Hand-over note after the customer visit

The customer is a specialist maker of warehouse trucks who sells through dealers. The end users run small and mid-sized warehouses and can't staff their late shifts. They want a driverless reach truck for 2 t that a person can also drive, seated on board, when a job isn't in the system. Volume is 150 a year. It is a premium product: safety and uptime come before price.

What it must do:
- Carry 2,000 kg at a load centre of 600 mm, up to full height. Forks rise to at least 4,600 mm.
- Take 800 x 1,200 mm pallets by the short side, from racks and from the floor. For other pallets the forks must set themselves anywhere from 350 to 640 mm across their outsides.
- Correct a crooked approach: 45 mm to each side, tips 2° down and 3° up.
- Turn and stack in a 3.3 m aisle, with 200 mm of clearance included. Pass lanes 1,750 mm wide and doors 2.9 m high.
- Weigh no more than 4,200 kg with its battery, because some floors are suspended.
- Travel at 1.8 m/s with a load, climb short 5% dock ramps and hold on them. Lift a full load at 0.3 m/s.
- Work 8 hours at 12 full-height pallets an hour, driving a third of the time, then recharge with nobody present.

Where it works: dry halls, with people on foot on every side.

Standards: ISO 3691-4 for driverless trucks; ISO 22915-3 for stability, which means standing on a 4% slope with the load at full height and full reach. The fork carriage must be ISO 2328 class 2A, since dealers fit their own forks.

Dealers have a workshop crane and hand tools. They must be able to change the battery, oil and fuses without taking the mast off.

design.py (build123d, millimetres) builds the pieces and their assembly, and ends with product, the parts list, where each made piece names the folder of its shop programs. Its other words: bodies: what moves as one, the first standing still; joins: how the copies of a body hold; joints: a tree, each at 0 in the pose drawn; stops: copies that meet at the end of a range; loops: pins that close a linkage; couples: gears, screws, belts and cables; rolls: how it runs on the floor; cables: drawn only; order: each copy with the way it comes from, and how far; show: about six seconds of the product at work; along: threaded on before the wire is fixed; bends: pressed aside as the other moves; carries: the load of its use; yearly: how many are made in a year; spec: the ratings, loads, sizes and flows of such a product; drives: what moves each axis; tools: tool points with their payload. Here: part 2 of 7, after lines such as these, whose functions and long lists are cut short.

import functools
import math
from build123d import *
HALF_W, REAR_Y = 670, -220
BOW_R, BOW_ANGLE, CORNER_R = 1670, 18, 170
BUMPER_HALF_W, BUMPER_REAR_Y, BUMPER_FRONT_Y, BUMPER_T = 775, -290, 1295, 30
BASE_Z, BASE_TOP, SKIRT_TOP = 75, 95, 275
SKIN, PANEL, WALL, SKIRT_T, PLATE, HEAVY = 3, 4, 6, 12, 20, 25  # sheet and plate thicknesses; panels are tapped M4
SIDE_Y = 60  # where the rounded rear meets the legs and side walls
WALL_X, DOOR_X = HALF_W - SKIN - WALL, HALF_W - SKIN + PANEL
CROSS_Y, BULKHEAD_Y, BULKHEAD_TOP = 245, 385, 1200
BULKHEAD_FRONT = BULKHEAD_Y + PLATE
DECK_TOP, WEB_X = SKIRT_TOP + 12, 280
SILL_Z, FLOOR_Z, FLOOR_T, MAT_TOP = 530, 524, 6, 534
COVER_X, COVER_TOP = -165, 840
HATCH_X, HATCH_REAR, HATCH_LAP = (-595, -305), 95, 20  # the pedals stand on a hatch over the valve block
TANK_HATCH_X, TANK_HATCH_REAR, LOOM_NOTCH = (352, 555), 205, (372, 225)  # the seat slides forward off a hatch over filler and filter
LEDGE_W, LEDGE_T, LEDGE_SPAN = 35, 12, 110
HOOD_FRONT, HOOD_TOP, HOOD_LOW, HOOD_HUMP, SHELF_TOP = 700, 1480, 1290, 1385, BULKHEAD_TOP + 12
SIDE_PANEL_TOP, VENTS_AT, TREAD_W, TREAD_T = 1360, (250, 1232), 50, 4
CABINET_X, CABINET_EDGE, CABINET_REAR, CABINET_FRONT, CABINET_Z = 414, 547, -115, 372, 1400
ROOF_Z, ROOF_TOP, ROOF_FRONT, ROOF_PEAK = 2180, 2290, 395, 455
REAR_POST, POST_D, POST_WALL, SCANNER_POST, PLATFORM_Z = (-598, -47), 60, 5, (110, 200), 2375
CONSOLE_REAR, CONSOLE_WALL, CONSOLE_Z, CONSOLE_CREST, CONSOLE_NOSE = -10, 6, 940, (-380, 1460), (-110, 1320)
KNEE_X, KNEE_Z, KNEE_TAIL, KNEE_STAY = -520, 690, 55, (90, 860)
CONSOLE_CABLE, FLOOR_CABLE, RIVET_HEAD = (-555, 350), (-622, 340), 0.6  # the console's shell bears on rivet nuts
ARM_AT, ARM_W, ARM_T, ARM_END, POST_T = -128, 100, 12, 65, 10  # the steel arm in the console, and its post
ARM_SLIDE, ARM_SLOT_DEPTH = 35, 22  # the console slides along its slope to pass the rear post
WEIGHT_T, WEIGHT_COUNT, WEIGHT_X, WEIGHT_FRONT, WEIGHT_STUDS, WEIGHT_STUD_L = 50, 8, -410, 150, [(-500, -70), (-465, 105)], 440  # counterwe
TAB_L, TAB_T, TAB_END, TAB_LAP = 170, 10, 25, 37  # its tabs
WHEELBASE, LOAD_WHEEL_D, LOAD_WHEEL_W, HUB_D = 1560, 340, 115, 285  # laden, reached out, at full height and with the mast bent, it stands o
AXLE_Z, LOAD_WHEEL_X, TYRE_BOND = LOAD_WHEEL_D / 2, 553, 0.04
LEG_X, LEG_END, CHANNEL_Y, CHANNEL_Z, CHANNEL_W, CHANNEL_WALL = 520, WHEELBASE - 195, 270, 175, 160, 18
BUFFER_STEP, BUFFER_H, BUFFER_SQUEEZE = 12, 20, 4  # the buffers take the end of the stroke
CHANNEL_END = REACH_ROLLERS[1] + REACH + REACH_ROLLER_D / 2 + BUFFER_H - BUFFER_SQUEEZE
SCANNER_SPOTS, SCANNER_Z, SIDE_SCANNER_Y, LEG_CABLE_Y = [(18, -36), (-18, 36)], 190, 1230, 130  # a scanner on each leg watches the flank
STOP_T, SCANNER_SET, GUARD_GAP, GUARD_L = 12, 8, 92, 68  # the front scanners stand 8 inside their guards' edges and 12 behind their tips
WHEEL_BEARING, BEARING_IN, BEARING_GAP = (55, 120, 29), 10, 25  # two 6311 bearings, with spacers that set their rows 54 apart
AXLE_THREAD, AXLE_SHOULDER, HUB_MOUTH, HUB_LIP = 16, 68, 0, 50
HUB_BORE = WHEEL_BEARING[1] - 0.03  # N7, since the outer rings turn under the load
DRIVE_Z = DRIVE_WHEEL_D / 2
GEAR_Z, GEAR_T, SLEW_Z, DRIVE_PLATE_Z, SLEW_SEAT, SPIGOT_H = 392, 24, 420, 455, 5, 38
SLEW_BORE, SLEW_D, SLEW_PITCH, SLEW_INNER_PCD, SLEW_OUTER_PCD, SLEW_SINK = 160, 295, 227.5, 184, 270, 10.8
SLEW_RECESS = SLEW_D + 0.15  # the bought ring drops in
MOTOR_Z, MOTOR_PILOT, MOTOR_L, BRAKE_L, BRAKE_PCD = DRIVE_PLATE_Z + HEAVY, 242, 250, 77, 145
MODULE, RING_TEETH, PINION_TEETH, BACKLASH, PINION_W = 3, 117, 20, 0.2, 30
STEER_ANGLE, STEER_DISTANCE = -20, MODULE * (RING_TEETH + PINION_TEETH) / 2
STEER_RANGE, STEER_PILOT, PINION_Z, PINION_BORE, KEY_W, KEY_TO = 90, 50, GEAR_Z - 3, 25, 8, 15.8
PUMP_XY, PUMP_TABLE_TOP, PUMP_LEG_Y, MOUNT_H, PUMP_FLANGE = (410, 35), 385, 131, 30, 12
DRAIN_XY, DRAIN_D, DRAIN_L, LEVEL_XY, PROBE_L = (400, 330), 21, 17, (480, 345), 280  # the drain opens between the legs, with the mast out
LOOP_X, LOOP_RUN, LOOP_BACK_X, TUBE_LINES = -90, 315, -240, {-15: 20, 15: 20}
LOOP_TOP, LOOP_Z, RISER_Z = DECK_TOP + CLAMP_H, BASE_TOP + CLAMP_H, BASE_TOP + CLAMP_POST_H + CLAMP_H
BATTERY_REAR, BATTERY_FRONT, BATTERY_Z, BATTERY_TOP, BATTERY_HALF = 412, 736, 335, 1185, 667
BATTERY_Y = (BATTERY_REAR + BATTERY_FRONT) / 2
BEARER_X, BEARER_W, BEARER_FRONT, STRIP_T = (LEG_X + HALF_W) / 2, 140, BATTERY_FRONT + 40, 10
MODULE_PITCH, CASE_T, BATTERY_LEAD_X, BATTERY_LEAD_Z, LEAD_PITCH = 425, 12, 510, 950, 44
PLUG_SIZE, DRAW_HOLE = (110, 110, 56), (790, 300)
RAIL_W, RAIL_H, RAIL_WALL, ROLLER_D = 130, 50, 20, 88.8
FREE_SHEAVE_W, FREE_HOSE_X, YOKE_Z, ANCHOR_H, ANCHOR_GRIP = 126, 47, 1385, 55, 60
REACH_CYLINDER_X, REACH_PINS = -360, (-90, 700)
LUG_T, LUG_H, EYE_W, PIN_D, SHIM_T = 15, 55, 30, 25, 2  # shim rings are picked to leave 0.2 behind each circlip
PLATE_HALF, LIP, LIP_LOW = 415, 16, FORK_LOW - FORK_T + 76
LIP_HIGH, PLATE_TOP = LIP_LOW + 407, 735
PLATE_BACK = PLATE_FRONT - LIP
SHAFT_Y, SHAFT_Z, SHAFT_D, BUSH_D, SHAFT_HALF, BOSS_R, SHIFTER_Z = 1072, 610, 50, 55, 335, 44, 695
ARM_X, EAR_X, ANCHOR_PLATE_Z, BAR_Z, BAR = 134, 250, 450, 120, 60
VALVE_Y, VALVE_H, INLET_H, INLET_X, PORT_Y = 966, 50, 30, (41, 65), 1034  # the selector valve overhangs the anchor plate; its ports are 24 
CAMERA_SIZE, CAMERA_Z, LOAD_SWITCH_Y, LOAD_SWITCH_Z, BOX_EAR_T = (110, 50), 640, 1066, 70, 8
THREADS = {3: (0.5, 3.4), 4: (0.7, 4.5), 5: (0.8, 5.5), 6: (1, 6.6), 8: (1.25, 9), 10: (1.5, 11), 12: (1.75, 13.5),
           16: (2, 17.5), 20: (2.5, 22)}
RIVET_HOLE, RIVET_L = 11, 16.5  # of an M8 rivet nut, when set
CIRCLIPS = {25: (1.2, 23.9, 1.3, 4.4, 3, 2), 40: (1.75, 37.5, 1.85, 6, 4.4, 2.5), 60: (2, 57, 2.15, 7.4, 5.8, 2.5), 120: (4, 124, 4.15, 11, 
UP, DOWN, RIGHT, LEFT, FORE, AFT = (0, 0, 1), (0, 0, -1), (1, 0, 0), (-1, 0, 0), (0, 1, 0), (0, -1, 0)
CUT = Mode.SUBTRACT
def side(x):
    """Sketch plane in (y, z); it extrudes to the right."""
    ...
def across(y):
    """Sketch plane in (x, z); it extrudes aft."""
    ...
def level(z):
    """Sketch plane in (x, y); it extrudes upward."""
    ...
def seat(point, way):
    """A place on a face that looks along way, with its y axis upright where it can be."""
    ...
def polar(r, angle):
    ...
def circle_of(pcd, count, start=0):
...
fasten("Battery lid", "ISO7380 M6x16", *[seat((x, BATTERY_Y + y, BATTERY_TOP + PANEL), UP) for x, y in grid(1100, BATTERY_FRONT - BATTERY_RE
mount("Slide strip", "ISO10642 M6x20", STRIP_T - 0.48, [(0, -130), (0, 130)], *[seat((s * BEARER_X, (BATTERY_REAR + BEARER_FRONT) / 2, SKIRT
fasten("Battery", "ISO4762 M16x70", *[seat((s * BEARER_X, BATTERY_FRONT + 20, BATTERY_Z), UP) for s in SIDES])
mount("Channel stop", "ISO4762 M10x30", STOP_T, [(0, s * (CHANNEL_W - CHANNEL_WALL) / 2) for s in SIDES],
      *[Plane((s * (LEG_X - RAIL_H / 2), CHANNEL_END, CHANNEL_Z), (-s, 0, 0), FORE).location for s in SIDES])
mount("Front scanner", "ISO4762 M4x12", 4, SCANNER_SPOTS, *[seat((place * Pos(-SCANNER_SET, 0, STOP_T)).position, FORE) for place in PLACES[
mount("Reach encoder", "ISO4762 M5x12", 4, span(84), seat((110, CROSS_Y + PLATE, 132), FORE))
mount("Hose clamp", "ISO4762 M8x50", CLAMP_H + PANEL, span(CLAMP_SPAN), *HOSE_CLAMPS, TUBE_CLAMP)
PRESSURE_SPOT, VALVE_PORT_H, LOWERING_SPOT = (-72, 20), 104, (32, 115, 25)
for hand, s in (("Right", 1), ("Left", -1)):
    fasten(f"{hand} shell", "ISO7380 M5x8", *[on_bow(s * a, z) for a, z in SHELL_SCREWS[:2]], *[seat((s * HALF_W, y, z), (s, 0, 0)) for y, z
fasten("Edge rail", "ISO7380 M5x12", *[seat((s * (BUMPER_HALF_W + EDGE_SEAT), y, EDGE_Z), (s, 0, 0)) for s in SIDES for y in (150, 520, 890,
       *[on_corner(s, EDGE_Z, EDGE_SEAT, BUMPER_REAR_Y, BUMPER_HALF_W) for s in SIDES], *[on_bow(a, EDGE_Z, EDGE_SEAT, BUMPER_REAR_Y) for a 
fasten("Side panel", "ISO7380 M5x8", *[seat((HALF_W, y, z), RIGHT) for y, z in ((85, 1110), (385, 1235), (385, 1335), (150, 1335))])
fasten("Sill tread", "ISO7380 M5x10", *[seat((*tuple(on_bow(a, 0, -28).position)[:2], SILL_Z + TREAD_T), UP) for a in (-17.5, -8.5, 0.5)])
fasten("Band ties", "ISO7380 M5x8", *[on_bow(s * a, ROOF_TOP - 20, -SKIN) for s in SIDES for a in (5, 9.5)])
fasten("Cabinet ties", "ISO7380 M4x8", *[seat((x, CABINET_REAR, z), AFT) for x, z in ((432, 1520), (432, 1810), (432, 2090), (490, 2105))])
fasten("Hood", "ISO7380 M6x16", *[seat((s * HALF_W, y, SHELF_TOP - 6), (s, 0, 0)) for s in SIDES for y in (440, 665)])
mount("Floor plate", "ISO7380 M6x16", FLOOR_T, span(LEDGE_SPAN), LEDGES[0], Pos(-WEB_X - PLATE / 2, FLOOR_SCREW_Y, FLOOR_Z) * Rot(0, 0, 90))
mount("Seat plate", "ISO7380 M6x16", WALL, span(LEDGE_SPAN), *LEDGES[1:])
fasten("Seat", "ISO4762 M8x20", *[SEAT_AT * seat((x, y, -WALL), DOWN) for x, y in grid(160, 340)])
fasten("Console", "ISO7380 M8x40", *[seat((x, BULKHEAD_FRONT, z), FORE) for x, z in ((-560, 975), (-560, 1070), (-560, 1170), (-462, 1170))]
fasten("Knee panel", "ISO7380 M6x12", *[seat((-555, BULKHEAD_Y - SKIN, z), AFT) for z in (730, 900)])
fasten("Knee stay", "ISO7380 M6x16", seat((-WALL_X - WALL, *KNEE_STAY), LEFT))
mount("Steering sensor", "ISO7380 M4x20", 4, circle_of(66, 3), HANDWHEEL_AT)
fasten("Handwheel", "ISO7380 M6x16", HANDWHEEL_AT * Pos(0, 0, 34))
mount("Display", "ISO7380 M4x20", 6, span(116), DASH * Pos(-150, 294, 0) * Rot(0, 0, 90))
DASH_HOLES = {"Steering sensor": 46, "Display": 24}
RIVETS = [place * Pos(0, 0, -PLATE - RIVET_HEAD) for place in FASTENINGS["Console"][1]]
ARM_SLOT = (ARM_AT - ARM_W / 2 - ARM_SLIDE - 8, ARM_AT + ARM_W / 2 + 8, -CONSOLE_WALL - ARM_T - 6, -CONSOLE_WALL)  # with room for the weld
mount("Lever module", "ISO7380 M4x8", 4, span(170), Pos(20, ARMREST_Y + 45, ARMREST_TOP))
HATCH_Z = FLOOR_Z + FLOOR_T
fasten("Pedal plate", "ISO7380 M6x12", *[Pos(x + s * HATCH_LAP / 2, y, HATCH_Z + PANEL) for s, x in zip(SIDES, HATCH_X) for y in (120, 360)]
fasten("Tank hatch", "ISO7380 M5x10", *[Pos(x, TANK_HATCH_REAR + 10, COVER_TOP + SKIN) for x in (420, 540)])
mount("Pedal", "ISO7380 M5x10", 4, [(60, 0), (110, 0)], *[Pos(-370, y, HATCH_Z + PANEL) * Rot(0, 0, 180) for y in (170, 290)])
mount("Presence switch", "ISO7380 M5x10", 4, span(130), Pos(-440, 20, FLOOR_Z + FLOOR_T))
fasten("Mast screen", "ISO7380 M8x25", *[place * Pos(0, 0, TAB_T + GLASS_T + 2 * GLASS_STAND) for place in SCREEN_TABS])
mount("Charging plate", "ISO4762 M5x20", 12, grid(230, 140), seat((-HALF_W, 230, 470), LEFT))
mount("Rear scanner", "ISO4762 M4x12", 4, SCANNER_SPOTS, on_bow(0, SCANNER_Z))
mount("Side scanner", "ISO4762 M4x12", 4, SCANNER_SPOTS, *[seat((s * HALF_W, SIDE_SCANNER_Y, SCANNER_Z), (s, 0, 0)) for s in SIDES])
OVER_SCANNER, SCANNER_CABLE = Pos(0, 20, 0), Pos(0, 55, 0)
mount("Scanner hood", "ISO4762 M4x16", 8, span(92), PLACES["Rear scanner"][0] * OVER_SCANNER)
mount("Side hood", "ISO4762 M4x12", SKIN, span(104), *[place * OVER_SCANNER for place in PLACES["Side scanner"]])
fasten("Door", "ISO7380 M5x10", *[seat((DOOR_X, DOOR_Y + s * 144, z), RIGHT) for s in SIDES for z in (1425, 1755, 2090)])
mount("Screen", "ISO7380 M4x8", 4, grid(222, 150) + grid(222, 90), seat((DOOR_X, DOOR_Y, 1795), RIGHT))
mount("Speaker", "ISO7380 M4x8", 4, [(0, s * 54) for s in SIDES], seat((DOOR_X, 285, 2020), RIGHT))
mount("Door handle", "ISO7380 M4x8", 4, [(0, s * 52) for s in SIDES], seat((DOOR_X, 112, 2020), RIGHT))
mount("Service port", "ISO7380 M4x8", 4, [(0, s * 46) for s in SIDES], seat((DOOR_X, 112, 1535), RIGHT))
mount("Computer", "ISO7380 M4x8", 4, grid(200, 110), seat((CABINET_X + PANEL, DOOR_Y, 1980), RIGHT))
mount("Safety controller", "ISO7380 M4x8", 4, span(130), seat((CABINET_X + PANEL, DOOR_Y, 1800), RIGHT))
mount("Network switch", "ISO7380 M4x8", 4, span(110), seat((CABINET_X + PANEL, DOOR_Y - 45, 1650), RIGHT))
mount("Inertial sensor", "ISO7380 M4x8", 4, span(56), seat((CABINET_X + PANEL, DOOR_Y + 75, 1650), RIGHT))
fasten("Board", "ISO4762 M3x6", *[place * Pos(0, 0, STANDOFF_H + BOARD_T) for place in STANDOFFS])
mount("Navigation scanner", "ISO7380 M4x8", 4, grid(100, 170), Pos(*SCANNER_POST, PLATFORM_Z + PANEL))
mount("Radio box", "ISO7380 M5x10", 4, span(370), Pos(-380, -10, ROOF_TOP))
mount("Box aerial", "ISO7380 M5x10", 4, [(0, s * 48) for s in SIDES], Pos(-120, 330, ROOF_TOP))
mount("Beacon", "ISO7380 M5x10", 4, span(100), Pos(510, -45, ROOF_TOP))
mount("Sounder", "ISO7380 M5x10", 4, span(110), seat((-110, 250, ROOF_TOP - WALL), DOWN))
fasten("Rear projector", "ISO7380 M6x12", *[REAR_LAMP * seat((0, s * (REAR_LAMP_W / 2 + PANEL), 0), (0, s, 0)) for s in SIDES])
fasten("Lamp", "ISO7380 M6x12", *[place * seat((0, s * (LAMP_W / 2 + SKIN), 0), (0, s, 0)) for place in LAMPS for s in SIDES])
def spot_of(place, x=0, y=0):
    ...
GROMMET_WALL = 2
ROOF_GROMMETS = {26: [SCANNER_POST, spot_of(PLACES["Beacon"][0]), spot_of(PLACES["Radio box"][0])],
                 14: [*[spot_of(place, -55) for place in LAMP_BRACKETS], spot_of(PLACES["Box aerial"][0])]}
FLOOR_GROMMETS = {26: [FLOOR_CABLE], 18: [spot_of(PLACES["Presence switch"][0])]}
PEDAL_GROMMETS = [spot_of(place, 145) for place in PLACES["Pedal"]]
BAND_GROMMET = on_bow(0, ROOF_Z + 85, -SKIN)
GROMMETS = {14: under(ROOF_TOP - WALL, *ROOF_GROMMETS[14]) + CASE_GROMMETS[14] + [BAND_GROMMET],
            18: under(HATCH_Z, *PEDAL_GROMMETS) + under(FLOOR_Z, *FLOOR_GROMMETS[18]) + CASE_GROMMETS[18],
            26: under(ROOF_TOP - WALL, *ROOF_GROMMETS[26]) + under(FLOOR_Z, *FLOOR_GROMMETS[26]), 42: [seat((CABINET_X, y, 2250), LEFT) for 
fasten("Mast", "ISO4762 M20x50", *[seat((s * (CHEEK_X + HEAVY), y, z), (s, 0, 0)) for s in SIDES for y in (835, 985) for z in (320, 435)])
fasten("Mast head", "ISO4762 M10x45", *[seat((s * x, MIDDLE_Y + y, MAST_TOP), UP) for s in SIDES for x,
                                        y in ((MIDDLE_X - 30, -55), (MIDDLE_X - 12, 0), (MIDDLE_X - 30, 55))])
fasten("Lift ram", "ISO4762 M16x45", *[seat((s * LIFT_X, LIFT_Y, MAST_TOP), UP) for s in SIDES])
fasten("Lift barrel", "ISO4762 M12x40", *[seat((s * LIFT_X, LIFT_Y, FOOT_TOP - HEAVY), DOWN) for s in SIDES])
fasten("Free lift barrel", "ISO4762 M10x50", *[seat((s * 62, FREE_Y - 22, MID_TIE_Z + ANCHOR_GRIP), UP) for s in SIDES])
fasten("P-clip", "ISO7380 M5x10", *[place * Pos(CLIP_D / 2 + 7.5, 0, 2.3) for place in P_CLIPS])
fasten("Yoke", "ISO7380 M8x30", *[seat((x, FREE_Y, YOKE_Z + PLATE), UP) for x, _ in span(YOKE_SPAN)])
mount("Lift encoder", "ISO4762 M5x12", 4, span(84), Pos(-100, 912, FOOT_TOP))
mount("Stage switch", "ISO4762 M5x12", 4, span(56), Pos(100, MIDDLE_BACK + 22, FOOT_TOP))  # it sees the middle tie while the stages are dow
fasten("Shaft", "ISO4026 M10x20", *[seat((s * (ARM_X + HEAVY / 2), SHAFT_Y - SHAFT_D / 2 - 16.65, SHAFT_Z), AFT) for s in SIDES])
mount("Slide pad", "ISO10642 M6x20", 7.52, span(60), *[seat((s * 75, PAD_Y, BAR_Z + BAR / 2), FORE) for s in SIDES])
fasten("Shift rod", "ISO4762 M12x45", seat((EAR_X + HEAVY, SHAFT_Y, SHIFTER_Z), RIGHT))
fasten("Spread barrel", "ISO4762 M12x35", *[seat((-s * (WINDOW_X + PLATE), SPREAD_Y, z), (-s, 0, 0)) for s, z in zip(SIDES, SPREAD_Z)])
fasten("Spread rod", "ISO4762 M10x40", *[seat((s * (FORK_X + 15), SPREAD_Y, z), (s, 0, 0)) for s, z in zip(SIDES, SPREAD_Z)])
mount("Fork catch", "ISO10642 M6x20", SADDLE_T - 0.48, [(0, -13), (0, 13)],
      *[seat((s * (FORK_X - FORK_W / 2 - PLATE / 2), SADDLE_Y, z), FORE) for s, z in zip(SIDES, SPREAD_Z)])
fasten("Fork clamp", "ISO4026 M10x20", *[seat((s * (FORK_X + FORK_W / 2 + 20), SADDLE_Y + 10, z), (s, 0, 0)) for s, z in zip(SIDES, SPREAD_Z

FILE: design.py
fasten("Backrest", "ISO4762 M8x25", *[seat((s * x, y, PLATE_TOP + 12), UP) for s in SIDES
                                      for x, y in ((150, PLATE_BACK + LIP / 2), (310, PLATE_BACK + LIP / 2), (EAR_X + HEAVY / 2, SHAFT_Y + 16))])
mount("Junction box", "ISO4762 M8x20", BOX_EAR_T, grid(40, 120), seat((PLATE_HALF - 37, PLATE_BACK, 640), AFT))
mount("Pallet camera", "ISO4762 M5x12", 4, span(130), seat((0, PLATE_BACK, CAMERA_Z), AFT))
mount("Load switch", "ISO4762 M5x12", 4, [(x, -9) for x, _ in span(70)], seat((0, LOAD_SWITCH_Y, LOAD_SWITCH_Z), FORE))  # between the forks' heels
mount("Tilt sensor", "ISO4762 M5x12", 4, span(56), seat((-350, PLATE_BACK, 690), AFT))
mount("Selector valve", "ISO4762 M8x20", 8, span(250), Pos(0, VALVE_Y, ANCHOR_PLATE_Z + ANCHOR_GRIP))
ON_CARRIAGE = ("Shaft", "Slide pad", "Shift rod", "Spread barrel", "Spread rod", "Fork catch", "Fork clamp", "Backrest", "Junction box", "Pallet camera",
               "Load switch", "Tilt sensor", "Selector valve")
LIFTED = {"Yoke": RAM_RAISED, **dict.fromkeys(ON_CARRIAGE, RAISED)}


# ---------------------------------------------------------------- frame, welded
def bumper_plan(out):
    return plan(out, BUMPER_FRONT_Y, BUMPER_REAR_Y, BUMPER_HALF_W)


def make_base_plate():
    """Floor of the motor bay; its rim and wings carry the contact edge."""
    with BuildPart() as plate:
        with BuildSketch(level(BASE_Z)):
            outline(*bumper_plan(-BUMPER_T), (LEG_X + 10, BUMPER_FRONT_Y), (LEG_X + 10, CHANNEL_Y, 20), (-LEG_X - 10, CHANNEL_Y, 20), (-LEG_X - 10, BUMPER_FRONT_Y))
            holes(404, (0, 0))  # the drive unit swivels here
        extrude(amount=PLATE)
        tap("Horn")
        boss(16, BASE_Z, BASE_TOP, *WEIGHT_STUDS, mode=CUT)  # M16
        tap_blind("Edge rail")
    return plate.part


def make_skirt():
    with BuildPart() as skirt:
        with BuildSketch(level(BASE_TOP)):
            folded(SKIRT_T, *plan(0, SIDE_Y))
        extrude(amount=SKIRT_TOP - BASE_TOP)
        pierce(14, PLACES["Rear scanner"][0] * SCANNER_CABLE, on_bow(-13, 115), depth=SKIRT_T + 2)  # for the scanner's and the contact edge's cables
        tap("Rear scanner", "Scanner hood")
    return skirt.part


def make_leg():
    """Hollow section 180 x 150 x 10. Both sides are drilled for a scanner, so that it serves left and right; the reach channel covers the inner holes."""
    with BuildPart() as leg:
        with BuildSketch(across(LEG_END)):
            rect(LEG_X, HALF_W, BASE_TOP, SKIRT_TOP, 15)
            window(LEG_X + 10, HALF_W - 10, BASE_TOP + 10, SKIRT_TOP - 10, 5)
        extrude(amount=LEG_END - SIDE_Y)
        tap("Battery", past=2)
        for shift, place in zip((Location(), Pos(LEG_X + HALF_W, 0, 0)), PLACES["Side scanner"]):
            pierce(4, *[shift * place * Pos(x, y, 0) for x, y in SCANNER_SPOTS], depth=12)  # M4
            pierce(4, *[shift * place * OVER_SCANNER * Pos(x, y, 0) for x, y in SPOTS["Side hood"]], depth=12)
            pierce(14, shift * place * SCANNER_CABLE, depth=12)
        pierce(14, Pos(BEARER_X, LEG_CABLE_Y, SKIRT_TOP), depth=12)  # the scanner's cable runs inside
    return leg.part


def make_leg_cap():
    with BuildPart() as cap:
        with BuildSketch(across(LEG_END + 15)):
            rect(LEG_X, HALF_W, BASE_TOP, SKIRT_TOP, 15)
            holes(18, ((LEG_X + HALF_W) / 2, BASE_TOP + 25))  # vents and drains the leg
        extrude(amount=15)
    return cap.part


def channel(length, width=RAIL_W, wall=RAIL_WALL):
    """Mast channel along z; its back lies on y = 0 and it opens toward +y."""
    with BuildSketch() as section:
        rect(-width / 2, width / 2, 0, RAIL_H)
        window(wall - width / 2, width / 2 - wall, wall, RAIL_H)
    extrude(section.sketch, amount=length)


def make_reach_channel():
    length = CHANNEL_END - CHANNEL_Y
    with BuildPart() as rail:
        channel(length, CHANNEL_W, CHANNEL_WALL)
        spots = [(y, RAIL_H / 2) for _, y in SPOTS["Channel stop"]]
        boss(10, length - 21, length, *spots, mode=CUT)  # M10 for the channel stop
        boss(8.5, length - 26, length, *spots, mode=CUT)
    return rail.part


def fender_path():
    """The fender's outside, from its nose over the wheel to the leg, in (y, z)."""
    r, start, end = LOAD_WHEEL_D / 2 + 16, 35, 122
    a, b, top = polar(r, start), polar(r, end), polar(r / math.cos(math.radians(end - start) / 2), (start + end) / 2)
    nose, tail = polar(25, start - 90), polar(85, end + 90)
    return [(WHEELBASE + u, AXLE_Z + v, *rest) for u, v, *rest in ((a[0] + nose[0], a[1] + nose[1]), (*top, r), (b[0] + tail[0], b[1] + tail[1]))]


def make_axle_plate():
    under = inset(fender_path(), WALL)
    with BuildPart() as plate:
        with BuildSketch(side(LEG_X)):
            outline((LEG_END + 15, BASE_TOP), (CHANNEL_END, BASE_TOP, 10), (CHANNEL_END, under[0][1] - 10, 5), *under, (LEG_END + 15, under[2][1] - 8))
            holes(60.4, (WHEELBASE, AXLE_Z))
        extrude(amount=HEAVY)
    return plate.part


def make_fender():
    with BuildPart() as fender:
        with BuildSketch(side(LEG_X + 8)):
            folded(WALL, *fender_path())
        extrude(amount=HALF_W - LEG_X - 8)
    return fender.part


def make_stub_axle():
    """z = 0 is the wheel's inner face."""
    back, r = LEG_X - LOAD_WHEEL_X, WHEEL_BEARING[0] / 2
    with BuildPart() as axle:
        spun((0, back + 2), (29, back + 2), (30, back + 3), (30, back + HEAVY), (AXLE_SHOULDER / 2, back + HEAVY), (AXLE_SHOULDER / 2, BEARING_IN), (r, BEARING_IN),
             (r, AXLE_END - 1.5), (r - 1, AXLE_END - 0.5), (0, AXLE_END - 0.5))
        tap_blind("Axle washer", within=WHEELS[0])
    return axle.part


def make_cross_member():
    with BuildPart() as plate:
        with BuildSketch(across(CROSS_Y + PLATE)):
            rect(-LEG_X, LEG_X, BASE_TOP, SKIRT_TOP)
            window(LOOP_BACK_X - 48, LOOP_X + 48, BASE_Z, LOOP_Z + 22, 12)  # the hoses turn in here when the mast is in
            holes(74, (REACH_CYLINDER_X, BASE_TOP + LUG_H))
            holes(50, (0, DRIVE_Z + 45))  # a socket reaches the drive wheel's screws here, with the wheel steered square and the mast out
            holes(22, (200, 140), (-315, 205))  # the reach encoder's cable and the reach cylinder's line
            for s in SIDES:
                window(*sorted((s * 472, s * 496)), CHANNEL_Z + CHANNEL_W / 2, DECK_TOP, 6)  # the front scanners' cables
        extrude(amount=PLATE)
        tap("Reach encoder", past=14)
    return plate.part


def make_deck():
    with BuildPart() as plate:
        with BuildSketch(level(SKIRT_TOP)):
            rect(-WALL_X, WALL_X, CROSS_Y - 20, BULKHEAD_Y)
            holes(44, DRAIN_XY)
        extrude(amount=DECK_TOP - SKIRT_TOP)
        tap("Tank floor")
        boss(8, SKIRT_TOP, DECK_TOP, *[spot_of(HOSE_CLAMPS[0], x) for x, _ in SPOTS["Hose clamp"]], mode=CUT)  # M8
    return plate.part


def make_bulkhead():
    with BuildPart() as plate:
        with BuildSketch(across(BULKHEAD_FRONT)):
            rect(-WALL_X, WALL_X, SKIRT_TOP, BULKHEAD_TOP)
            window(LOOP_X - 62, LOOP_X + 62, BASE_TOP, BATTERY_Z, 12)  # the energy chain
        extrude(amount=PLATE)
        tap("Valve block", "Controller plate", "Knee panel")
        clear("Console")
    return plate.part


def web(x, top):
    with BuildSketch(side(x)) as section:
        outline((-175, BASE_TOP), (CROSS_Y - 20, BASE_TOP), (CROSS_Y - 20, DECK_TOP), (BULKHEAD_Y, DECK_TOP), (BULKHEAD_Y, top), (-175, top))
        window(-10, 350, 310, 425, 25)  # hoses and cables
        window(-110, 150, 150, 260, 40)
    extrude(section.sketch, amount=PLATE, dir=RIGHT)


def make_right_web():
    with BuildPart() as plate:
        web(WEB_X, MOTOR_Z)
    return plate.part


def make_left_web():
    """It also carries the cab floor."""
    with BuildPart() as plate:
        web(-WEB_X - PLATE, FLOOR_Z)
        tap_blind("Floor plate")
    return plate.part


def make_drive_plate():
    """The slewing ring's recess and both motors' seats are milled in one set-up, after welding."""
    with BuildPart() as plate:
        with BuildSketch(level(DRIVE_PLATE_Z - SLEW_SEAT)):
            rect(-WEB_X, WEB_X, -175, BULKHEAD_Y)
            holes(MOTOR_PILOT, (0, 0))
            holes(STEER_PILOT, polar(STEER_DISTANCE, STEER_ANGLE))
            window(-170, 250, 230, 352, 20)
        extrude(amount=HEAVY + SLEW_SEAT)
        boss(SLEW_RECESS, DRIVE_PLATE_Z - SLEW_SEAT, DRIVE_PLATE_Z, mode=CUT)
        tap("Slewing ring", "Drive motor", "Steering motor", past=20)
        tap("Steering switch", past=25)
    return plate.part


def make_pump_leg():
    with BuildPart() as plate:
        with BuildSketch(across(4)):
            rect(-100, 100, BASE_TOP, PUMP_TABLE_TOP - 8)
            outline((0, 120, 18), (78, PUMP_TABLE_TOP - 55, 14), (-78, PUMP_TABLE_TOP - 55, 14), mode=CUT)
        extrude(amount=8)
    return plate.part


def make_pump_table():
    with BuildPart() as plate:
        with BuildSketch(Plane((*PUMP_XY, PUMP_TABLE_TOP - 8))):
            Rectangle(200, 2 * PUMP_LEG_Y + 8)
            holes(150, (0, 0))
            holes(8, *PUMP_FEET)  # M8
        extrude(amount=8)
    return plate.part


def make_counterweight():
    """One slab of the stack under the cab floor; it clears the rear post and the left leg."""
    with BuildPart() as slab:
        with BuildSketch():
            outline(*plan(-SKIRT_T - 4, WEIGHT_FRONT))
            window(WEIGHT_X, HALF_W, -300, WEIGHT_FRONT)
            window(-HALF_W - 50, -LEG_X + 5, SIDE_Y - 5, 300, 10)
            window(-HALF_W - 50, REAR_POST[0] + 36, -300, REAR_POST[1] + 36, 10)
            holes(17.5, *WEIGHT_STUDS)
        extrude(amount=WEIGHT_T)
    return slab.part


def make_shelf():
    """Carries the electrics over the battery."""
    with BuildPart() as plate:
        with BuildSketch(level(BULKHEAD_TOP)):
            symmetric((WALL_X, BULKHEAD_Y), (WALL_X, BULKHEAD_FRONT), (HALF_W - SKIN, BULKHEAD_FRONT), (HALF_W - SKIN, HOOD_FRONT))
            holes(114, tuple(PLACES["Fan"][0].position)[:2])
        extrude(amount=SHELF_TOP - BULKHEAD_TOP)
        tap("Battery plug", "Fuse box", "Steering controller", "Converter", "Fan", "Safety relay", "Steering contactor")
        boss(3, BULKHEAD_TOP, SHELF_TOP, *[tuple(p.position)[:2] for p in STANDOFFS[4:]], mode=CUT)
        tap_blind("Hood")
    return plate.part


def make_ledge():
    """The floor plate and the seat plate are screwed to these."""
    with BuildPart() as bar:
        pad(LEDGE_SPAN + 40, LEDGE_W, -LEDGE_T, 0)
        boss(6, -LEDGE_T, 0, *span(LEDGE_SPAN), mode=CUT)
    return bar.part


# ---------------------------------------------------------------- walls and guard, welded
def bow_end(out):
    return tuple(on_bow(BOW_ANGLE, 0, out).position)[:2]


def make_sill_strip():
    """The shells' lower screws run in it."""
    path, (x, y), step = plan(-SKIN, SIDE_Y), bow_end(-SKIN), polar(10, BOW_ANGLE)
    with BuildPart() as strip:
        with BuildSketch(level(SKIRT_TOP)):
            folded(WALL, *path[:3], (x + step[0], y + step[1]))
        extrude(amount=45)
        tap("Right shell", "Left shell")
    return strip.part


def pillar_path(out, start, end):
    (x, y), step = bow_end(out), polar(start, BOW_ANGLE)
    return [(x + step[0], y + step[1]), *plan(out, end)[3:]]


def make_pillar():
    with BuildPart() as pillar:
        with BuildSketch(level(SKIRT_TOP)):
            folded(WALL, *pillar_path(-SKIN, 10, SIDE_Y))
        extrude(amount=ROOF_Z - SKIRT_TOP)
        slot = Solid.extrude(on_corner(1, 0, 20) * corner_face([(-44, 1665, 22), (44, 1665, 22), (44, 2070, 22), (-44, 2070, 22)]), Plane(on_corner(1, 0)).z_dir * -50)
        outside = max(pillar.faces().filter_by(GeomType.CYLINDER), key=lambda f: f.area)
        thicken(slot.intersect(outside).faces(), amount=WALL + 1, both=True, mode=CUT)  # the long recess, cut square to the plate
    return pillar.part


def make_pillar_backing():
    """The floor of the pillar's recess."""
    with BuildPart() as backing:
        with BuildSketch(level(1645)):
            folded(SKIN, *pillar_path(-SKIN - WALL, 25, SIDE_Y - 12))
        extrude(amount=445)
    return backing.part


def make_right_wall():
    with BuildPart() as wall:
        with BuildSketch(side(WALL_X)):
            outline((SIDE_Y, SKIRT_TOP), (BULKHEAD_FRONT, SKIRT_TOP), (BULKHEAD_FRONT, SIDE_PANEL_TOP), (CABINET_FRONT + 4, SIDE_PANEL_TOP, 5),
                    (CABINET_FRONT + 4, ROOF_Z), (SIDE_Y, ROOF_Z))
            window(DOOR_Y - 130, DOOR_Y + 130, 1440, 2085, 10)
            vents(*VENTS_AT)
        extrude(amount=WALL)
        tap("Right shell", "Side panel", "Door")
    return wall.part


def make_left_wall():
    with BuildPart() as wall:
        with BuildSketch(side(-WALL_X - WALL)):
            outline((SIDE_Y, SKIRT_TOP), (BULKHEAD_FRONT, SKIRT_TOP), (BULKHEAD_FRONT, HOOD_LOW), (SIDE_Y, HOOD_LOW - 30, 90))
            holes(50, tuple(PLACES["Charging plate"][0].position)[1:])
        extrude(amount=WALL)
        tap("Left shell", "Charging plate")
        clear("Knee stay")
        pierce(BUTTON_HOLE, STOP_PLACES[2])
    return wall.part


def make_rear_post():
    with BuildPart() as post:
        boss(POST_D, BASE_TOP, ROOF_TOP - WALL, REAR_POST)
        boss(POST_D - 2 * POST_WALL, BASE_TOP, ROOF_TOP - WALL, REAR_POST, mode=CUT)
    return post.part


def make_post_strip():
    """Flat bar along the outside of the rear post."""
    x, y = REAR_POST
    with BuildPart() as bar:
        block(x - POST_D / 2 - 8, x - POST_D / 2, y - 10, y + 30, SILL_Z + 10, ROOF_Z)
    return bar.part


def make_cabinet():
    with BuildPart() as cabinet:
        with BuildSketch(level(CABINET_Z)):
            folded(PANEL, (WALL_X, CABINET_FRONT), (CABINET_X, CABINET_FRONT, 9), (CABINET_X, CABINET_REAR, 9), (CABINET_EDGE, CABINET_REAR))
        extrude(amount=ROOF_TOP - WALL - CABINET_Z)
        tap("Computer", "Safety controller", "Network switch", "Inertial sensor", "Cabinet ties")
        pierce(3, *STANDOFFS[:4])
        pierce(BUTTON_HOLE, BUTTONS[-1], STOP_PLACES[1])
        pierce(42 + 2 * GROMMET_WALL, *GROMMETS[42])  # roof cables
    return cabinet.part


def make_cabinet_floor():
    with BuildPart() as plate:
        with BuildSketch(level(CABINET_Z - SKIN)):
            outline((CABINET_X, CABINET_FRONT, 9), (CABINET_X, CABINET_REAR, 9), (CABINET_EDGE, CABINET_REAR), (WALL_X - 25, -45), (WALL_X, 45), (WALL_X, CABINET_FRONT))
            window(560, 645, 130, 345, 15)  # the loom goes down behind the seat
        extrude(amount=SKIN)
    return plate.part


def make_roof_band():
    with BuildPart() as band:
        with BuildSketch(level(ROOF_Z)):
            folded(WALL, *plan(-SKIN, ROOF_PEAK))
        extrude(amount=ROOF_TOP - ROOF_Z)
        with BuildSketch(side(0)):
            outline((ROOF_FRONT, ROOF_Z), (ROOF_PEAK, ROOF_Z), (ROOF_PEAK, ROOF_TOP))
        extrude(amount=HALF_W, both=True, mode=CUT)
        tap("Band ties")
        pierce(14 + 2 * GROMMET_WALL, BAND_GROMMET)
    return band.part


def make_roof_beam():
    rise = Vector(0, ROOF_PEAK - ROOF_FRONT, ROOF_TOP - ROOF_Z)
    with BuildPart() as beam:
        with BuildSketch(Plane((0, ROOF_FRONT, ROOF_Z), RIGHT, Vector(RIGHT).cross(rise))):
            rect(-WALL_X, WALL_X, 0, rise.length - 4)
        extrude(amount=WALL)
    return beam.part


def make_roof_plate():
    with BuildPart() as plate:
        with BuildSketch(level(ROOF_TOP - WALL)):
            outline(*plan(-SKIN - WALL, ROOF_PEAK - 10.5))
            with Locations((-400, 260)), GridLocations(75, 0, 5, 1):
                SlotOverall(240, 45, rotation=90, mode=CUT)  # the driver looks up at the load through these
            for bore, spots in ROOF_GROMMETS.items():
                holes(bore + 2 * GROMMET_WALL, *spots)
            holes(THREADS[12][1], *[spot_of(place) for place in (*INDICATORS, AERIAL)])
        extrude(amount=WALL)
        tap("Radio box", "Box aerial", "Beacon", "Sounder")
    return plate.part


def make_scanner_post():
    with BuildPart() as post:
        boss(POST_D, ROOF_TOP, PLATFORM_Z, SCANNER_POST)
        boss(POST_D - 2 * POST_WALL, ROOF_TOP, PLATFORM_Z, SCANNER_POST, mode=CUT)
    return post.part


def make_post_flange():
    x, y = SCANNER_POST
    with BuildPart() as plate:
        with BuildSketch(level(ROOF_TOP)):
            rect(x - 55, x + 55, y - 55, y + 55, 8)
            holes(POST_D, SCANNER_POST)
        extrude(amount=15)
    return plate.part


def make_scanner_platform():
    x, y = SCANNER_POST
    with BuildPart() as plate:
        with BuildSketch(level(PLATFORM_Z)):
            rect(x - 90, x + 90, y - 120, y + 120, 10)
            holes(POST_D - 2 * POST_WALL, SCANNER_POST)
        extrude(amount=PANEL)
        tap("Navigation scanner")
    return plate.part


def make_lamp_bracket():
    half, top = LAMP_W / 2 + SKIN, LAMP_PIVOT + 14
    with BuildPart() as bracket:
        with BuildSketch(side(-20)):
            folded(SKIN, (-half, top), (-half, 0, 7), (half, 0, 7), (half, top))
        extrude(amount=40)
        with BuildSketch(across(0)):
            symmetric((20, 0), (20, 30), (11, top, 8))
        extrude(amount=half, both=True, mode=Mode.INTERSECT)
        rod(6.6, (0, -half, LAMP_PIVOT), (0, half, LAMP_PIVOT), CUT)
    return bracket.part


def make_projector_ear():
    """Two stand on the roof band, and the rear line lamp is aimed between them."""
    _, y, z = REAR_PIVOT.position
    foot = REAR_Y + BOW_R - math.sqrt((BOW_R - SKIN) ** 2 - (REAR_LAMP_W / 2) ** 2)
    with BuildPart() as ear:
        with BuildSketch(side(REAR_LAMP_W / 2)):
            outline((foot, z - 24), (foot, z + 24), (y - 14, z + 12, 10), (y - 14, z - 12, 10))
            holes(THREADS[6][1], (y, z))
        extrude(amount=PANEL)
    return ear.part


def make_armrest():
    with BuildPart() as rest:
        with BuildSketch(side(-330)):
            folded(PANEL, (BULKHEAD_Y, ARMREST_TOP), (ARMREST_Y, ARMREST_TOP, 12), (ARMREST_Y, ARMREST_TOP - 140, 12), (BULKHEAD_Y, ARMREST_TOP - 140))
        extrude(amount=560)
        tap("Lever module")
        boss(22, ARMREST_TOP - PANEL, ARMREST_TOP, spot_of(PLACES["Lever module"][0]), mode=CUT)
        pierce(BUTTON_HOLE, STOP_PLACES[3])
    return rest.part


def make_screen_tab():
    """Two stand on the bulkhead and two hang from the roof."""
    with BuildPart() as bar:
        block(-20, 20, TAB_END - TAB_L, TAB_END, 0, TAB_T)
        boss(8, 0, TAB_T, mode=CUT)  # M8
    return bar.part


def make_console_post():
    """Stands on the shelf, ahead of the console, and closes the slot that the arm enters it by."""
    top = [tuple((DASH * Pos(ARM_AT + x, 0, 0)).position)[::2] for x in (ARM_W / 2 + 15, -ARM_W / 2 - ARM_SLIDE - 15)]
    with BuildPart() as plate:
        with BuildSketch(across(BULKHEAD_Y + POST_T)):
            outline((top[1][0], SHELF_TOP), (top[0][0], SHELF_TOP), *[(*corner, 8) for corner in top])
        extrude(amount=POST_T)
    return plate.part


def make_console_arm():
    """Flat bar under the console's face; the steering sensor and the display are screwed into it, so that a pull on the wheel goes into the frame."""
    with BuildPart() as bar:
        block(ARM_AT - ARM_W / 2, ARM_AT + ARM_W / 2, ARM_END, BULKHEAD_Y, -CONSOLE_WALL - ARM_T, -CONSOLE_WALL)
        for name, d in DASH_HOLES.items():
            place = DASH.inverse() * PLACES[name][0]
            pierce(d, place, depth=CONSOLE_WALL + ARM_T)
            pierce(4, *[place * Pos(x, y, 0) for x, y in SPOTS[name]], depth=CONSOLE_WALL + ARM_T)  # M4
    return bar.part


# ---------------------------------------------------------------- covers and cab
SHELL_GAP, SHELL_FRONT = 1, BULKHEAD_FRONT - 3
RIGHT_SWEEP = [(40, -220, SILL_Z), (150, -213, 552), (276, -197, 615), (432, -163, 718), (557, -125, 808), (647, -50, 905), (670, 41, 975), (670, 105, 1030),
               (670, 170, 1098), (670, 236, 1152), (670, 309, 1185), (670, 410, 1198)]

LEFT_SWEEP = [(668, 10, SILL_Z), (670, 60, 580), (670, 110, 800), (670, 170, 1050), (670, 240, 1150), (670, 310, 1185), (670, 410, 1198)]


def under_sweep(sweep):
    """All that lies under a shell's sweeping edge, as it is seen across the right rear corner."""
    view = Plane((0, 0, 0), (1, 1, 0), (1, -1, 0))
    points = [((x + y) / math.sqrt(2), z) for x, y, z in sweep]
    start, bottom = (REAR_Y + SHELL_GAP) / math.sqrt(2), SKIRT_TOP + 2
    with BuildSketch(view) as seen:
        with BuildLine():
            Spline(*points, tangents=[(1, 0), (1, 0.05)])
            Polyline(points[-1], (points[-1][0], bottom), (start, bottom), (start, SILL_Z), points[0])
        make_face()
    return Solid.extrude(seen.sketch.face(), view.z_dir * 800)


def shell(sweep):
    """A right-hand shell: the body's plan from the middle of the rear to the bulkhead, under a sweeping edge."""
    path = [(0, REAR_Y), (BOW_R * math.tan(math.radians(BOW_ANGLE / 2)), REAR_Y, BOW_R), *plan(0, SHELL_FRONT)[3:]]
    under = under_sweep(sweep)
    faces = [under.intersect(Face.extrude(edge, (0, 0, HOOD_TOP))).face() for edge in corner_edges(path, closed=False)]
    inward = [-1 if face.normal_at().dot(Vector(1, -1, 0)) > 0 else 1 for face in faces]
    for face, way in zip(faces, inward):
        add(Solid.thicken(face, way * SKIN))


def make_right_shell():
    with BuildPart() as cover:
        shell(RIGHT_SWEEP)
        clear("Right shell")
    return cover.part


def make_left_shell():
    with BuildPart() as cover:
        shell(LEFT_SWEEP)
        mirror(about=Plane.YZ, mode=Mode.REPLACE)
        clear("Left shell", "Charging plate")
        pierce(50, *PLACES["Charging plate"])
    return cover.part


def make_side_panel():
    """Carries the hood's side on to the pillar, above the shell."""
    with BuildSketch(side(HALF_W)) as blank:
        outline((SIDE_Y + 2, CONSOLE_Z), (SHELL_FRONT + 1, CONSOLE_Z), (SHELL_FRONT + 1, SIDE_PANEL_TOP), (SIDE_Y + 2, SIDE_PANEL_TOP, 90))
        vents(*VENTS_AT)
    face = blank.sketch.face().cut(under_sweep(RIGHT_SWEEP).moved(Pos(0, 0, 3 * SHELL_GAP))).face()
    with BuildPart() as panel:
        extrude(face, amount=SKIN, dir=LEFT)
        clear("Side panel")
    return panel.part


def hood_path():
    return [(HALF_W, BULKHEAD_TOP), (HALF_W, HOOD_TOP, 15), (280, HOOD_TOP, 15), (-170, HOOD_LOW, 12), (-335, HOOD_LOW, 12), (-500, HOOD_HUMP, 15), (-HALF_W, HOOD_HUMP, 15),
            (-HALF_W, BULKHEAD_TOP)]


def make_hood():
    path = hood_path()
    with BuildPart() as hood:
        with BuildSketch(across(HOOD_FRONT)):
            folded(SKIN, (HALF_W, BULKHEAD_TOP - 6), *path[1:-1], (-HALF_W, BULKHEAD_TOP - 6))
        extrude(amount=HOOD_FRONT - BULKHEAD_FRONT)
        with BuildSketch(side(0)):
            with Locations((590, 1242)), GridLocations(98, 24, 2, 2):
                SlotOverall(88, 12)
        extrude(amount=HALF_W, both=True, mode=CUT)
        foot, crest = Vector(path[4][0], 0, path[4][1]), Vector(path[5][0], 0, path[5][1])
        with BuildSketch(Plane((foot + crest) / 2 + Vector(0, 590, 0), foot - crest, (foot - crest).cross(Vector(FORE)))), GridLocations(0, 16, 1, 3):
            SlotOverall(110, 10)
        extrude(amount=-SKIN, mode=CUT)
        clear("Hood")
    return hood.part


def hood_end(y):
    corners = inset(hood_path(), SKIN)
    with BuildSketch(across(y)) as end:
        outline((corners[0][0], SHELF_TOP), *corners[1:-1], (corners[-1][0], SHELF_TOP))
    extrude(end.sketch, amount=SKIN, dir=AFT)


def make_hood_front():
    with BuildPart() as plate:
        hood_end(HOOD_FRONT)
        w, _, h = PLUG_SIZE
        block(BATTERY_LEAD_X - w / 2 - 24, BATTERY_LEAD_X + w / 2 + 24, BATTERY_Y, HOOD_FRONT, SHELF_TOP, SHELF_TOP + 8, mode=CUT)
        block(BATTERY_LEAD_X - w / 2 - 3, BATTERY_LEAD_X + w / 2 + 3, BATTERY_Y, HOOD_FRONT, SHELF_TOP, SHELF_TOP + h + 3, mode=CUT)  # the battery is unplugged from outside
        pierce(BUTTON_HOLE, STOP_PLACES[4])
    return plate.part


def make_hood_back():
    with BuildPart() as plate:
        hood_end(BULKHEAD_FRONT + SKIN)
        block(555, 655, BULKHEAD_Y, HOOD_FRONT, SHELF_TOP, SHELF_TOP + 140, mode=CUT)  # cables
    return plate.part


def make_door():  # held by six screws
    with BuildPart() as door:
        with BuildSketch(side(DOOR_X - PANEL)):
            rect(SIDE_Y + 2, CABINET_FRONT - 2, CABINET_Z + 5, 2110, 4)
            window(DOOR_Y - 98, DOOR_Y + 98, 1795 - 66, 1795 + 66, 3)
            holes(BUTTON_HOLE, *[tuple(place.position)[1:] for place in BUTTONS[:-1]])
            holes(18, *[tuple(PLACES[name][0].position)[1:] for name in ("Speaker", "Service port")])
        extrude(amount=PANEL)
        tap("Screen", "Speaker", "Door handle", "Service port")
        clear("Door")
    return door.part


def cover_path():
    return [(COVER_X, BULKHEAD_Y - 1), (COVER_X, -200, 70), (170, -200, 400), (500, -128)]


def make_motor_cover():
    """It stands on the mat, and its rear edge rises beside the seat, with the shell's sweep."""
    path = cover_path()
    way = Vector(*path[3]) - Vector(*path[2][:2])
    with BuildPart() as cover:
        with BuildSketch(level(MAT_TOP)):
            folded(SKIN, *path)
        extrude(amount=COVER_TOP - MAT_TOP)
        with BuildSketch(Plane((*path[2][:2], 0), way, (way.Y, -way.X, 0))):
            outline((75, COVER_TOP), (way.length, COVER_TOP), (way.length, 985), (way.length - 50, 980, 60))
        extrude(amount=-SKIN)
        with BuildSketch(side(COVER_X)):
            with Locations((150, 640)), GridLocations(0, 22, 1, 6):
                SlotOverall(160, 10)  # cooling air
        extrude(amount=SKIN, mode=CUT)
    return cover.part


def make_seat_plate():
    with BuildPart() as plate:
        with BuildSketch(level(COVER_TOP - WALL)):
            outline(*inset(cover_path(), SKIN), (500, -40), (WALL_X - 2, 65), (WALL_X - 2, LOOM_NOTCH[1]), (*LOOM_NOTCH, 10), (LOOM_NOTCH[0], BULKHEAD_Y - 1))
        extrude(amount=WALL)
        clear("Seat plate", "Seat")
        tap("Tank hatch")
    return plate.part


def make_tank_hatch():
    """Lies over the filler and the filter, beside the loom."""
    with BuildPart() as lid:
        block(*TANK_HATCH_X, TANK_HATCH_REAR, BULKHEAD_Y - 1, COVER_TOP, COVER_TOP + SKIN, 8)
        clear("Tank hatch")
    return lid.part


def floor_outline(margin):
    """Round the post and the drive motor, with a horn behind the motor."""
    rear = plan(-SKIN - 1 - margin, BULKHEAD_Y - 1 - margin)
    outline(*rear)
    window(-WALL_X - 10, -WALL_X + margin + 1, SIDE_Y - 2, BULKHEAD_Y)
    window(-HALF_W, REAR_POST[0] + 33 + margin, -300, REAR_POST[1] + 33 + margin)
    outline((COVER_X + 12, 500), (COVER_X + 12, -150, 40), (90, -175), (90, -300), (800, -300), (800, 500), mode=CUT)


def make_floor_plate():
    with BuildPart() as plate:
        with BuildSketch(level(FLOOR_Z)):
            floor_outline(0)
            for bore, spots in FLOOR_GROMMETS.items():
                holes(bore + 2 * GROMMET_WALL, *spots)
            window(HATCH_X[0] + HATCH_LAP, HATCH_X[1] - HATCH_LAP, HATCH_REAR + HATCH_LAP, BULKHEAD_FRONT, 10)
        extrude(amount=FLOOR_T)
        tap("Pedal plate", "Presence switch", "Sill tread")
        clear("Floor plate")
    return plate.part


def make_pedal_plate():
    """Comes out with its pedals and opens the valve block; a key reaches the hand lowering valve through it."""
    with BuildPart() as plate:
        with BuildSketch(level(HATCH_Z)):
            rect(*HATCH_X, HATCH_REAR, BULKHEAD_Y - 1, 8)
            holes(18 + 2 * GROMMET_WALL, *PEDAL_GROMMETS)
            holes(18, spot_of(PLACES["Valve block"][0] * Pos(*LOWERING_SPOT)))
        extrude(amount=PANEL)
        tap("Pedal")
        clear("Pedal plate")
    return plate.part


def make_floor_mat():
    with BuildPart() as mat:
        with BuildSketch(level(FLOOR_Z + FLOOR_T)):
            floor_outline(2)
            window(-HALF_W, -345, -45, BULKHEAD_Y)
            outline(*plan(-TREAD_W - 1, BULKHEAD_Y), mode=Mode.INTERSECT)
            window(-HALF_W, -WEB_X, HATCH_REAR - 2, BULKHEAD_Y)
        extrude(amount=MAT_TOP - FLOOR_Z - FLOOR_T)
    return mat.part


def make_sill_tread():
    """The step's edge; it covers the gap between floor and shells, and its row of slots grips the sole."""
    with BuildPart() as tread:
        with BuildSketch(level(SILL_Z)):
            folded(TREAD_W, *plan(0, SIDE_Y))
            rect(REAR_POST[0] + 45, 36, -300, 0, mode=Mode.INTERSECT)
            with Locations((0, REAR_Y + BOW_R)), PolarLocations(BOW_R - TREAD_W / 2, 16, -106.3, 7.2):
                SlotOverall(30, 6, mode=CUT)
        extrude(amount=TREAD_T)
        clear("Sill tread")
    return tread.part


def make_knee_panel():
    """The column under the console; its rear flange runs down to a point."""
    with BuildPart() as panel:
        with BuildSketch(level(KNEE_Z)):
            folded(SKIN, (-590, CONSOLE_REAR + 20), (KNEE_X, CONSOLE_REAR + 20, 20), (KNEE_X, BULKHEAD_Y, 7), (-590, BULKHEAD_Y))
        extrude(amount=CONSOLE_Z - KNEE_Z)
        with BuildSketch(across(CONSOLE_REAR + 20 + SKIN)):
            outline((-590, KNEE_Z), (-590, KNEE_Z - KNEE_TAIL, 5), (KNEE_X - 22, KNEE_Z))
        extrude(amount=SKIN)
        clear("Knee panel")
        pierce(14, *[place * Pos(0, 0, BULKHEAD_Y - SKIN - CONSOLE_REAR - 20) for place in FASTENINGS["Knee panel"][1]])  # its screws and their key go in here
    return panel.part


def make_knee_stay():
    """Ties the knee panel's free end to the left wall, and comes off with the panel."""
    y, z = KNEE_STAY
    with BuildPart() as bar:
        block(-WALL_X, KNEE_X - SKIN, y - 10, y + 10, z - 10, z + 10)
        tap_blind("Knee stay")
    return bar.part


@functools.cache
def console_body(wall=0):
    """The console's outside, or the room inside it."""
    profile = [(-595, CONSOLE_Z, 24), (-515, CONSOLE_Z, 24), (-425, 1205, 230), (CONSOLE_NOSE[0], 1238, 28), (*CONSOLE_NOSE, 28), (*CONSOLE_CREST, 70), (-595, 1335, 40)]
    with BuildPart() as body:
        with BuildSketch(across(BULKHEAD_Y - RIVET_HEAD - wall)):
            outline(*inset(profile, wall, closed=True))
        extrude(amount=BULKHEAD_Y - RIVET_HEAD - CONSOLE_REAR - 2 * wall)
        ends = body.edges().group_by(Axis.Y)
        fillet(ends[0] + ends[-1], 20 - wall)
    return body.part


def make_console():
    with BuildPart() as console:
        add(console_body())
        add(console_body(CONSOLE_WALL), mode=CUT)
        for name, d in DASH_HOLES.items():
            pierce(d, *PLACES[name])
            clear(name)
        pierce(24, seat((*CONSOLE_CABLE, CONSOLE_Z), DOWN))
        pierce(RIVET_HOLE, *RIVETS)
        with BuildSketch(Plane(DASH * across(BULKHEAD_Y).location)):
            rect(*ARM_SLOT, 6)
        extrude(amount=ARM_SLOT_DEPTH, mode=CUT)
    return console.part


def make_handwheel():
    """A dished 200 mm wheel with a spinner knob; z = 0 is the console's face."""
    with BuildPart() as wheel:
        spun((3.3, 28), (7.6, 28), (7.6, 12), (18, 12), (24, 24), (80, 24), (82, 18), (100, 18, 9), (100, 42, 9), (82, 42, 6), (76, 34, 6), (3.3, 34))
        block(6.1, 8, -5, 5, 14, 28)  # the shaft's flat
        spun((0, 34), (10, 34), (10, 44, 3), (16, 52, 4), (16, 70, 10), (0, 70), at=Pos(0, -52, 0))
    return wheel.part


def fit_to_bow(out=0):
    """Hollows a unit's back to the bowed rear that it stands on."""
    r = BOW_R + out
    rod(2 * r, (0, -100, -r), (0, 100, -r), CUT)


def make_scanner_hood():
    """Guards the rear scanner from above, and by a frame from below; z runs aft from the skirt."""
    with BuildPart() as hood:
        with BuildSketch(side(-36)):
            outline((-18, -2), (62, -2), (62, 12, 6), (36, 68, 8), (-18, 68))
        extrude(amount=72)
        with BuildSketch(side(-32)):
            outline((-18, -2), (58, -2), (58, 11, 3), (33, 64, 4), (-18, 64))
        extrude(amount=64, mode=CUT)
        for s in SIDES:
            block(*sorted((s * 34, s * 56)), -18, 18, -2, 8, r=4)
            block(*sorted((s * 30, s * 36)), -72, -17, -2, 10)
        with BuildSketch(across(-66)):
            rect(-36, 36, -2, 64)
            window(-28, 28, 8, 56, 6)
        extrude(amount=6)
        fit_to_bow()
        fixing_holes("Scanner hood")
    return hood.part


def make_side_hood():
    """A steel strap round a side scanner, above its window; z runs out from the leg."""
    right = [(35, 68, 2 * SKIN), (35, SKIN, SKIN), (66, SKIN)]
    with BuildPart() as hood:
        with BuildSketch(across(48)):
            folded(SKIN, *right[::-1], *[(-c[0], *c[1:]) for c in right])
        extrude(amount=66)
        fixing_holes("Side hood")
    return hood.part


def make_channel_stop():
    """x runs inboard."""
    with BuildPart() as plate:
        with BuildSketch():
            rect(-25, 25, -CHANNEL_W / 2 - 8, CHANNEL_W / 2 + 8, 6)
            rect(-27 - SCANNER_SET, 0, -GUARD_GAP / 2 - STOP_T - 4, GUARD_GAP / 2 + STOP_T + 4, 3)
            holes(4, *[(x - SCANNER_SET, y) for x, y in SCANNER_SPOTS])
            holes(8, (BUFFER_STEP, 0))
        extrude(amount=STOP_T)
        fixing_holes("Channel stop")
    return plate.part


def make_scanner_guard():
    """One above each front scanner and one below it meet a pallet or a rack before it does."""
    with BuildPart() as ear:
        with BuildSketch(across(0)):
            outline((-27 - SCANNER_SET, 0), (25, 0), (25, GUARD_L, 12), (-27 - SCANNER_SET, GUARD_L, 12))
            holes(18, (-SCANNER_SET, 28))  # for the plug
        extrude(amount=STOP_T)
    return ear.part


# ---------------------------------------------------------------- wheels and steering gears
def hub_pocket(stock=0):
    """The hub's cast inner side, from the boss out to the rim, with stock on both."""
    return [(75 - stock / 12, HUB_MOUTH - stock), (81, 78, 10), (115.5, 78, 10), (122 + stock / 12, -stock)]


def hub_dish(stock=0):
    """The hub's cast outer side, from the rim in to the bore."""
    r, w = HUB_D / 2, LOAD_WHEEL_W
    return [(r - 14 + stock, w + stock), (r - 20, w - 6, 8), (60, w - 14), (HUB_LIP, w - 14)]


def make_wheel_hub():
    """z = 0 is the inner face; both bearings are pressed in from there with the spacers between them, against the lip."""
    r, bore, w = HUB_D / 2, HUB_BORE / 2, LOAD_WHEEL_W
    groove, slot = CIRCLIPS[WHEEL_BEARING[1]][1:3]
    with BuildPart() as hub:
        spun((r - 2, 0), (r, 2), (r, w - 2), (r - 2, w), *hub_dish(), (HUB_LIP, AXLE_END), (bore, AXLE_END), (bore, BEARING_IN), (groove / 2, BEARING_IN),
             (groove / 2, BEARING_IN - slot), (bore, BEARING_IN - slot), (bore, HUB_MOUTH + 1), (bore + 1, HUB_MOUTH), *hub_pocket())
        boss(22, 0, w, (-98, 0), mode=CUT)
    return hub.part


def make_axle_washer():
    with BuildPart() as washer:
        boss(AXLE_SHOULDER, 0, WALL)
        boss(17.5, 0, WALL, mode=CUT)
    return washer.part


def spacer(d):
    """Between the two bearings of a load wheel; the inner and the outer one are ground to length together."""
    boss(d, 0, BEARING_GAP)
    boss(d - 2 * WALL, 0, BEARING_GAP, mode=CUT)


def make_axle_spacer():
    with BuildPart() as tube:
        spacer(AXLE_SHOULDER)
    return tube.part


def make_hub_spacer():
    with BuildPart() as tube:
        spacer(WHEEL_BEARING[1] - 1)
    return tube.part


def teeth(count):
    """An involute spur gear's outline, with a tooth on +x."""
    pitch, angle = MODULE * count / 2, math.radians(20)
    base, tip, root = pitch * math.cos(angle), pitch + MODULE, pitch - 1.25 * MODULE

    def half_width(r):
        a = math.acos(min(base / r, 1))
        return math.degrees((math.pi * MODULE / 2 - BACKLASH) / (2 * pitch) + math.tan(angle) - angle - math.tan(a) + a)

    radii, edges = [max(base, root) + (tip - max(base, root)) * k / 4 for k in range(5)], []
    for k in range(count):
        mid = k * 360 / count
        for s in SIDES:
            edges.append(Edge.make_spline([Vector(polar(r, mid + s * half_width(r))) for r in radii]))
            if base > root:
                edges.append(Edge.make_line(polar(root, mid + s * half_width(base)), polar(base, mid + s * half_width(base))))
        edges.append(Edge.make_three_point_arc(*[polar(tip, mid + s * half_width(tip)) for s in (-1, 0, 1)]))
        edges.append(Edge.make_three_point_arc(*[polar(root, a) for a in (mid + half_width(root), mid + 180 / count, mid + 360 / count - half_width(root))]))
    return Face(Wire.combine(edges, tol=1e-4)[0])


def make_ring_gear():
    with BuildPart() as gear:
        with BuildSketch():
            add(teeth(RING_TEETH))
            holes(SLEW_BORE, (0, 0))
            holes(11, *circle_of(SLEW_INNER_PCD, 12, -STEER_ANGLE))
            holes(18, polar(160, 90 - STEER_ANGLE))  # the reference switch looks for this hole
        extrude(amount=GEAR_T)
    return gear.part
